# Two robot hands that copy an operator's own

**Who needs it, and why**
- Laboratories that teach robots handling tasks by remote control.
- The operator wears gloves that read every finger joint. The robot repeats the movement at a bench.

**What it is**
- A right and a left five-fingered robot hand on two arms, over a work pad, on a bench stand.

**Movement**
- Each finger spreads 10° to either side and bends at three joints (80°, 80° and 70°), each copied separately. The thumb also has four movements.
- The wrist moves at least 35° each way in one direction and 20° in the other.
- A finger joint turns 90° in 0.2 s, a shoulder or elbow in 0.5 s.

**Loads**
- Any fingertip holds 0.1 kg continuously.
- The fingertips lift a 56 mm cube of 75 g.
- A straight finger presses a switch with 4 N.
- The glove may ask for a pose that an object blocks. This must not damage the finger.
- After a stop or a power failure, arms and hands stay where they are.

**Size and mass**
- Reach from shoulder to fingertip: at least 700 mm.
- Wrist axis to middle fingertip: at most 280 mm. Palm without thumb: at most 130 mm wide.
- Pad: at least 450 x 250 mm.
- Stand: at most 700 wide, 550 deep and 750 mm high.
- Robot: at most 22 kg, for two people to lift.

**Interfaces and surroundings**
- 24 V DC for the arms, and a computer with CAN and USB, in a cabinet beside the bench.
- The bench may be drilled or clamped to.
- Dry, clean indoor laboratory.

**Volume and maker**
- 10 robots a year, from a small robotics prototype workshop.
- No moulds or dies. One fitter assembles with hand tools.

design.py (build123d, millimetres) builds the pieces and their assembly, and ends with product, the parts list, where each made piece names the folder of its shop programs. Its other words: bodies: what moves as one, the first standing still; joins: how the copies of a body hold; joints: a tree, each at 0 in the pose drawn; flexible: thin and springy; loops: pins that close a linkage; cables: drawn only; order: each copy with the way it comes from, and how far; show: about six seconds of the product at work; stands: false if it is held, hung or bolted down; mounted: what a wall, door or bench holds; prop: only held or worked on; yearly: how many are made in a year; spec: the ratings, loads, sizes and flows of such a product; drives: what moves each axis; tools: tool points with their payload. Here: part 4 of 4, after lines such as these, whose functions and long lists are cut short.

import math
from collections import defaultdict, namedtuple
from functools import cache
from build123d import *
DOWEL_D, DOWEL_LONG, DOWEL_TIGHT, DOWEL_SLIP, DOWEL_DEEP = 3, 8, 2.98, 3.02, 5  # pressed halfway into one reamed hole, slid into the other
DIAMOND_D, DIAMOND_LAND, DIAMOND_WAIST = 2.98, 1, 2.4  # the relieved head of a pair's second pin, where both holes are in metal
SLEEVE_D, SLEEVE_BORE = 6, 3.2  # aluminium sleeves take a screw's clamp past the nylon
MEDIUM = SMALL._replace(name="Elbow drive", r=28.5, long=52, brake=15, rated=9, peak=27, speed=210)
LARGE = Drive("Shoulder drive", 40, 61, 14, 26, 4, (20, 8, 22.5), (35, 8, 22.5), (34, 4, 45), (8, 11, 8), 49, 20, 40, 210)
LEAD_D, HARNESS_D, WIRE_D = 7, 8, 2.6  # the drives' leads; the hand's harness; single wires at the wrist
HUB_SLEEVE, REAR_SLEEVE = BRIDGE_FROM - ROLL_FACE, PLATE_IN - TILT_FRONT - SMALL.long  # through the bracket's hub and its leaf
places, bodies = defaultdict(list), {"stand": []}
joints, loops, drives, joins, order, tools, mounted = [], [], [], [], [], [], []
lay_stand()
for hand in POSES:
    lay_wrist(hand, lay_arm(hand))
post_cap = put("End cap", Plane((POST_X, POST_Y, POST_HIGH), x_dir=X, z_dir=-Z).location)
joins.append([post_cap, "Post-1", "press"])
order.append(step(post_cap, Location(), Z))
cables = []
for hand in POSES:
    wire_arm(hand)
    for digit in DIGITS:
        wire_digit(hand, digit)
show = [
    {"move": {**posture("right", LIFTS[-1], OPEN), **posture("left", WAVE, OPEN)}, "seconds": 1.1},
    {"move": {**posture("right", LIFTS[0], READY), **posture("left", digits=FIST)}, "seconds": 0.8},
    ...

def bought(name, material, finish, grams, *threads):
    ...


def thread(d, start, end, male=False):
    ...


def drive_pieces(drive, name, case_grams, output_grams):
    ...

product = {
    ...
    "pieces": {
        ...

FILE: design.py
        **drive_pieces(MEDIUM, "joint actuator 4340 with spring-applied rotor brake, 57 x 68, brushless, planetary 40:1, crossed rollers, two encoders, CAN driver, "
                               "24 V 2.8 A, 9 N m, 27 N m peak", 450, 55),
        **drive_pieces(LARGE, "joint actuator with spring-applied rotor brake, 80 x 76, brushless, planetary 36:1, crossed rollers, two encoders, CAN driver, "
                              "24 V 5 A, 20 N m, 40 N m peak", 720, 130),
        "Bearing inner ring": {"bought": "BEARING 6802"},
        "Bearing outer ring": {"bought": "BEARING 6802"},
        "Panel connector": bought("panel connector, 12 poles, 4.2 mm pitch, keyed, 13 A a pole", "PA6", "black plastic", 8),
        "Power inlet": bought("panel connector, 6 poles, 5.7 mm pitch, keyed, 30 A a pole", "PA6", "black plastic", 9),
        "Cable clip": {**bought(f"nylon P-clip {LEAD_D} mm, 10 wide, M4, black", "PA6", "black plastic", 0.7), "flexible": True},
        "Harness clip": {**bought(f"nylon P-clip {HARNESS_D} mm, 10 wide, M4, black", "PA6", "black plastic", 0.75), "flexible": True},
        "Harness plug": bought("cable plug, 12 poles, 4.2 mm pitch, keyed, 13 A a pole", "PA6", "black plastic", 6),
        "Drive plug": bought("XT30 (2+2) plug, 15 A with CAN", "PA6", "#a01c24 plastic", 2),
        "Branch socket": bought("JST PHD socket S8B-PHDSS, 8 poles, keyed, 3 A a pole", "PA6", "white plastic", 0.5),
        "Branch plug": bought("JST PHD plug PHDR-08VS, 8 poles, keyed, 3 A a pole", "PA6", "white plastic", 0.35),
        "Feed socket": bought("XT30UPB-M board socket, 15 A", "PA6", "#d8b030 plastic", 1),
        "Feed plug": bought("XT30U-F plug, 15 A", "PA6", "#d8b030 plastic", 1),
        "USB socket": bought("USB type C board socket, 16 pins", "stainless steel", "steel", 0.7),
        "USB plug": bought("USB type C plug, angled, moulded on its cable", "PVC", "white plastic", 3),
        "Servo screw": {"bought": "TAPPING 2x25"},
        "Pinch screw": {"bought": "TAPPING 2x16"},
        "Tip screw": {"bought": "TAPPING 2x6"},
        "Cover screw": {"bought": "TAPPING 2x18"},
        "Connector screw": {"bought": "TAPPING 2.9x9.5"},
        "Dowel": {"bought": "ISO2338 3x8"},
        "Diamond pin": bought(f"diamond locating pin, hardened, shank {DOWEL_D} m6, relieved head {DIAMOND_D} with lands of {DIAMOND_LAND}, {DOWEL_LONG} long", "steel", "steel", 0.38),
        "Slot pin": {"bought": "ISO2338 8x14"},
        "Insert M3": {"bought": "INSERT M3x5"},
        "Short insert": {"bought": "INSERT M3x4"},
        "Hub sleeve": bought(f"aluminium round spacer M3 x {HUB_SLEEVE}, plain, outside {SLEEVE_D}", "aluminium", "aluminium", 0.44),
        "Rear sleeve": bought(f"aluminium round spacer M3 x {REAR_SLEEVE}, plain, outside {SLEEVE_D}", "aluminium", "aluminium", 0.55),
        "Wide washer": bought("large washer ISO 7093 M3, 3.2 x 9 x 0.8", "steel", "zinc steel", 0.35),
        # Every screw in a metal thread goes in with medium thread locker, which is not listed
        "Plate screw": {"bought": "ISO4762 M3x8"},
        "Hub screw": {"bought": "ISO4762 M3x10"},
        "Washer screw": {"bought": "ISO4762 M3x14"},
        "Hood screw": {"bought": "ISO10642 M3x20"},
        "Clamp screw": {"bought": "ISO4762 M3x20"},
        "Rear screw": {"bought": "ISO4762 M3x20"},
        "Flange screw": {"bought": "ISO4762 M4x12"},
        "Flange nut": {"bought": "ISO4032 M4"},
        "Lid screw": {"bought": "ISO10642 M3x10", "finish": "zinc steel"},
        "Pivot screw": {"bought": "ISO10642 M4x10"},
        "Pivot flange screw": {"bought": "ISO10642 M3x6"},
        "Foot screw": {"bought": "ISO4762 M4x20"},
        "Link screw": {"bought": "ISO7380 M4x6"},
        "End screw": {"bought": "ISO4762 M5x12"},
        "Clip screw": {"bought": "ISO7380 M4x8"},
        "Collar screw": bought("flanged button head screw M3x8, ISO 7380-2", "steel", "zinc steel", 0.7, thread(3, (0, 0, 0), (0, 0, -8), True)),
        "Rail screw": {"bought": "ISO4762 M8x35"},
        "Rail washer": {"bought": "ISO7089 M8"},
        "Frame screw": {"bought": "ISO4762 M6x40"},
        "Shoulder bolt": {"bought": "ISO4762 M6x20"},
        "Panel bolt": {"bought": "ISO4762 M6x20"},
        "Gusset bolt": {"bought": "ISO4762 M6x16"},
        "Foot bolt": {"bought": "ISO4762 M6x45"},
        "Frame washer": {"bought": "ISO7089 M6"},
        "Slot nut": bought("T-slot nut for profile, slot 8, M6, drop-in with ball, steel", "mild steel", "zinc steel", 13.8, thread(6, (0, 0, 1.2), (0, 0, -6.4))),
    },
    "bodies": bodies,
    "joins": joins,
    "joints": joints,
    "loops": loops,
    "drives": drives,
    "tools": tools,
    # The cabinet holds the supplies, the computer with its CAN adapters, and the stop button. Its cables plug into the post. No drive has a fan.
    # Stop, category 0, hard-wired: the button's two contacts drop a safety relay, whose two contactors in series open the 24 V and the 8.4 V rails
    #   at once. Neither computer nor CAN has a part in it, and there is no battery; only a reset button closes them again.
    #   Their break contacts put 1 ohm across each 24 V rail. That empties the drives' capacitors in 20 ms, and damps roll and wrist as the hand sinks.
    # Brakes: both shoulder drives, arm twist and elbow have a spring-applied brake on the rotor that holds their peak torque. Its coil, 24 V 0.3 A, is
    #   fed by the drive's own brake output from the drive's own plug. So the stop, a mains failure, a blown fuse or a pulled plug each let it fall in.
    # 24 V, each arm: a 60 A supply with a braking chopper, for 23.1 A rated and 54 A peak. Three leads, 7 across, of 2 x 1.5 mm2 with a CAN pair, each
    #   on a slow 15 A fuse and XT30 (2+2) plugs (15 A, 30 A peak). The last two links of the chain are single silicone wires beside their CAN pair.
    #   Inner inlet: shoulder swing and shoulder lift, each 5 A (12 A peak) on its own lead and two poles of 30 A.
    #   Middle inlet, wired alike: arm twist, elbow, forearm roll, wrist tilt and wrist bend in a chain, 13.1 A (limited to 30 A peak).
    #   Each drive has its own driver and two encoders.
    # 8.4 V, each hand: 25 A supply, 4 + 4 poles of the outer inlet, which takes no 24 V plug, the harness, and two red and black pairs to the hub's XT30
    #   sockets. The harness, 8 across, has 8 x 0.75 mm2 round the USB lead. Twenty servos take 22 A at stall: 5.5 A a core, and 0.16 V lost a leg.
    #   Five branches with 5 A fuses each feed a digit's root, knuckle, mid and end servo with 4.4 A at most, over 2 + 2 poles of 3 A.
    #   Each servo has its own driver, sensor and fixed lead. The leads' supply cores are spliced in pairs at the digit's plug.
    # 3.3 V, 20 mA: the hub's regulator feeds the controller that sends each servo its pulses, over the plug's other four poles and the white wires.
    #   A shunt and an amplifier in each branch give the controller the digit's current. It eases the pulse of a blocked servo back to rated torque.
    # USB comes through the harness and the white cable. Its bridge runs on the USB's own 5 V and ground, behind an isolator.
    "cables": cables,
    "order": order,
    "show": show,
    "spec": {"grams": 17000,
             "volts": 24, "loads": [{"joint": drive["joint"], "newton_metres": drive["peak"]} for drive in drives]},
}
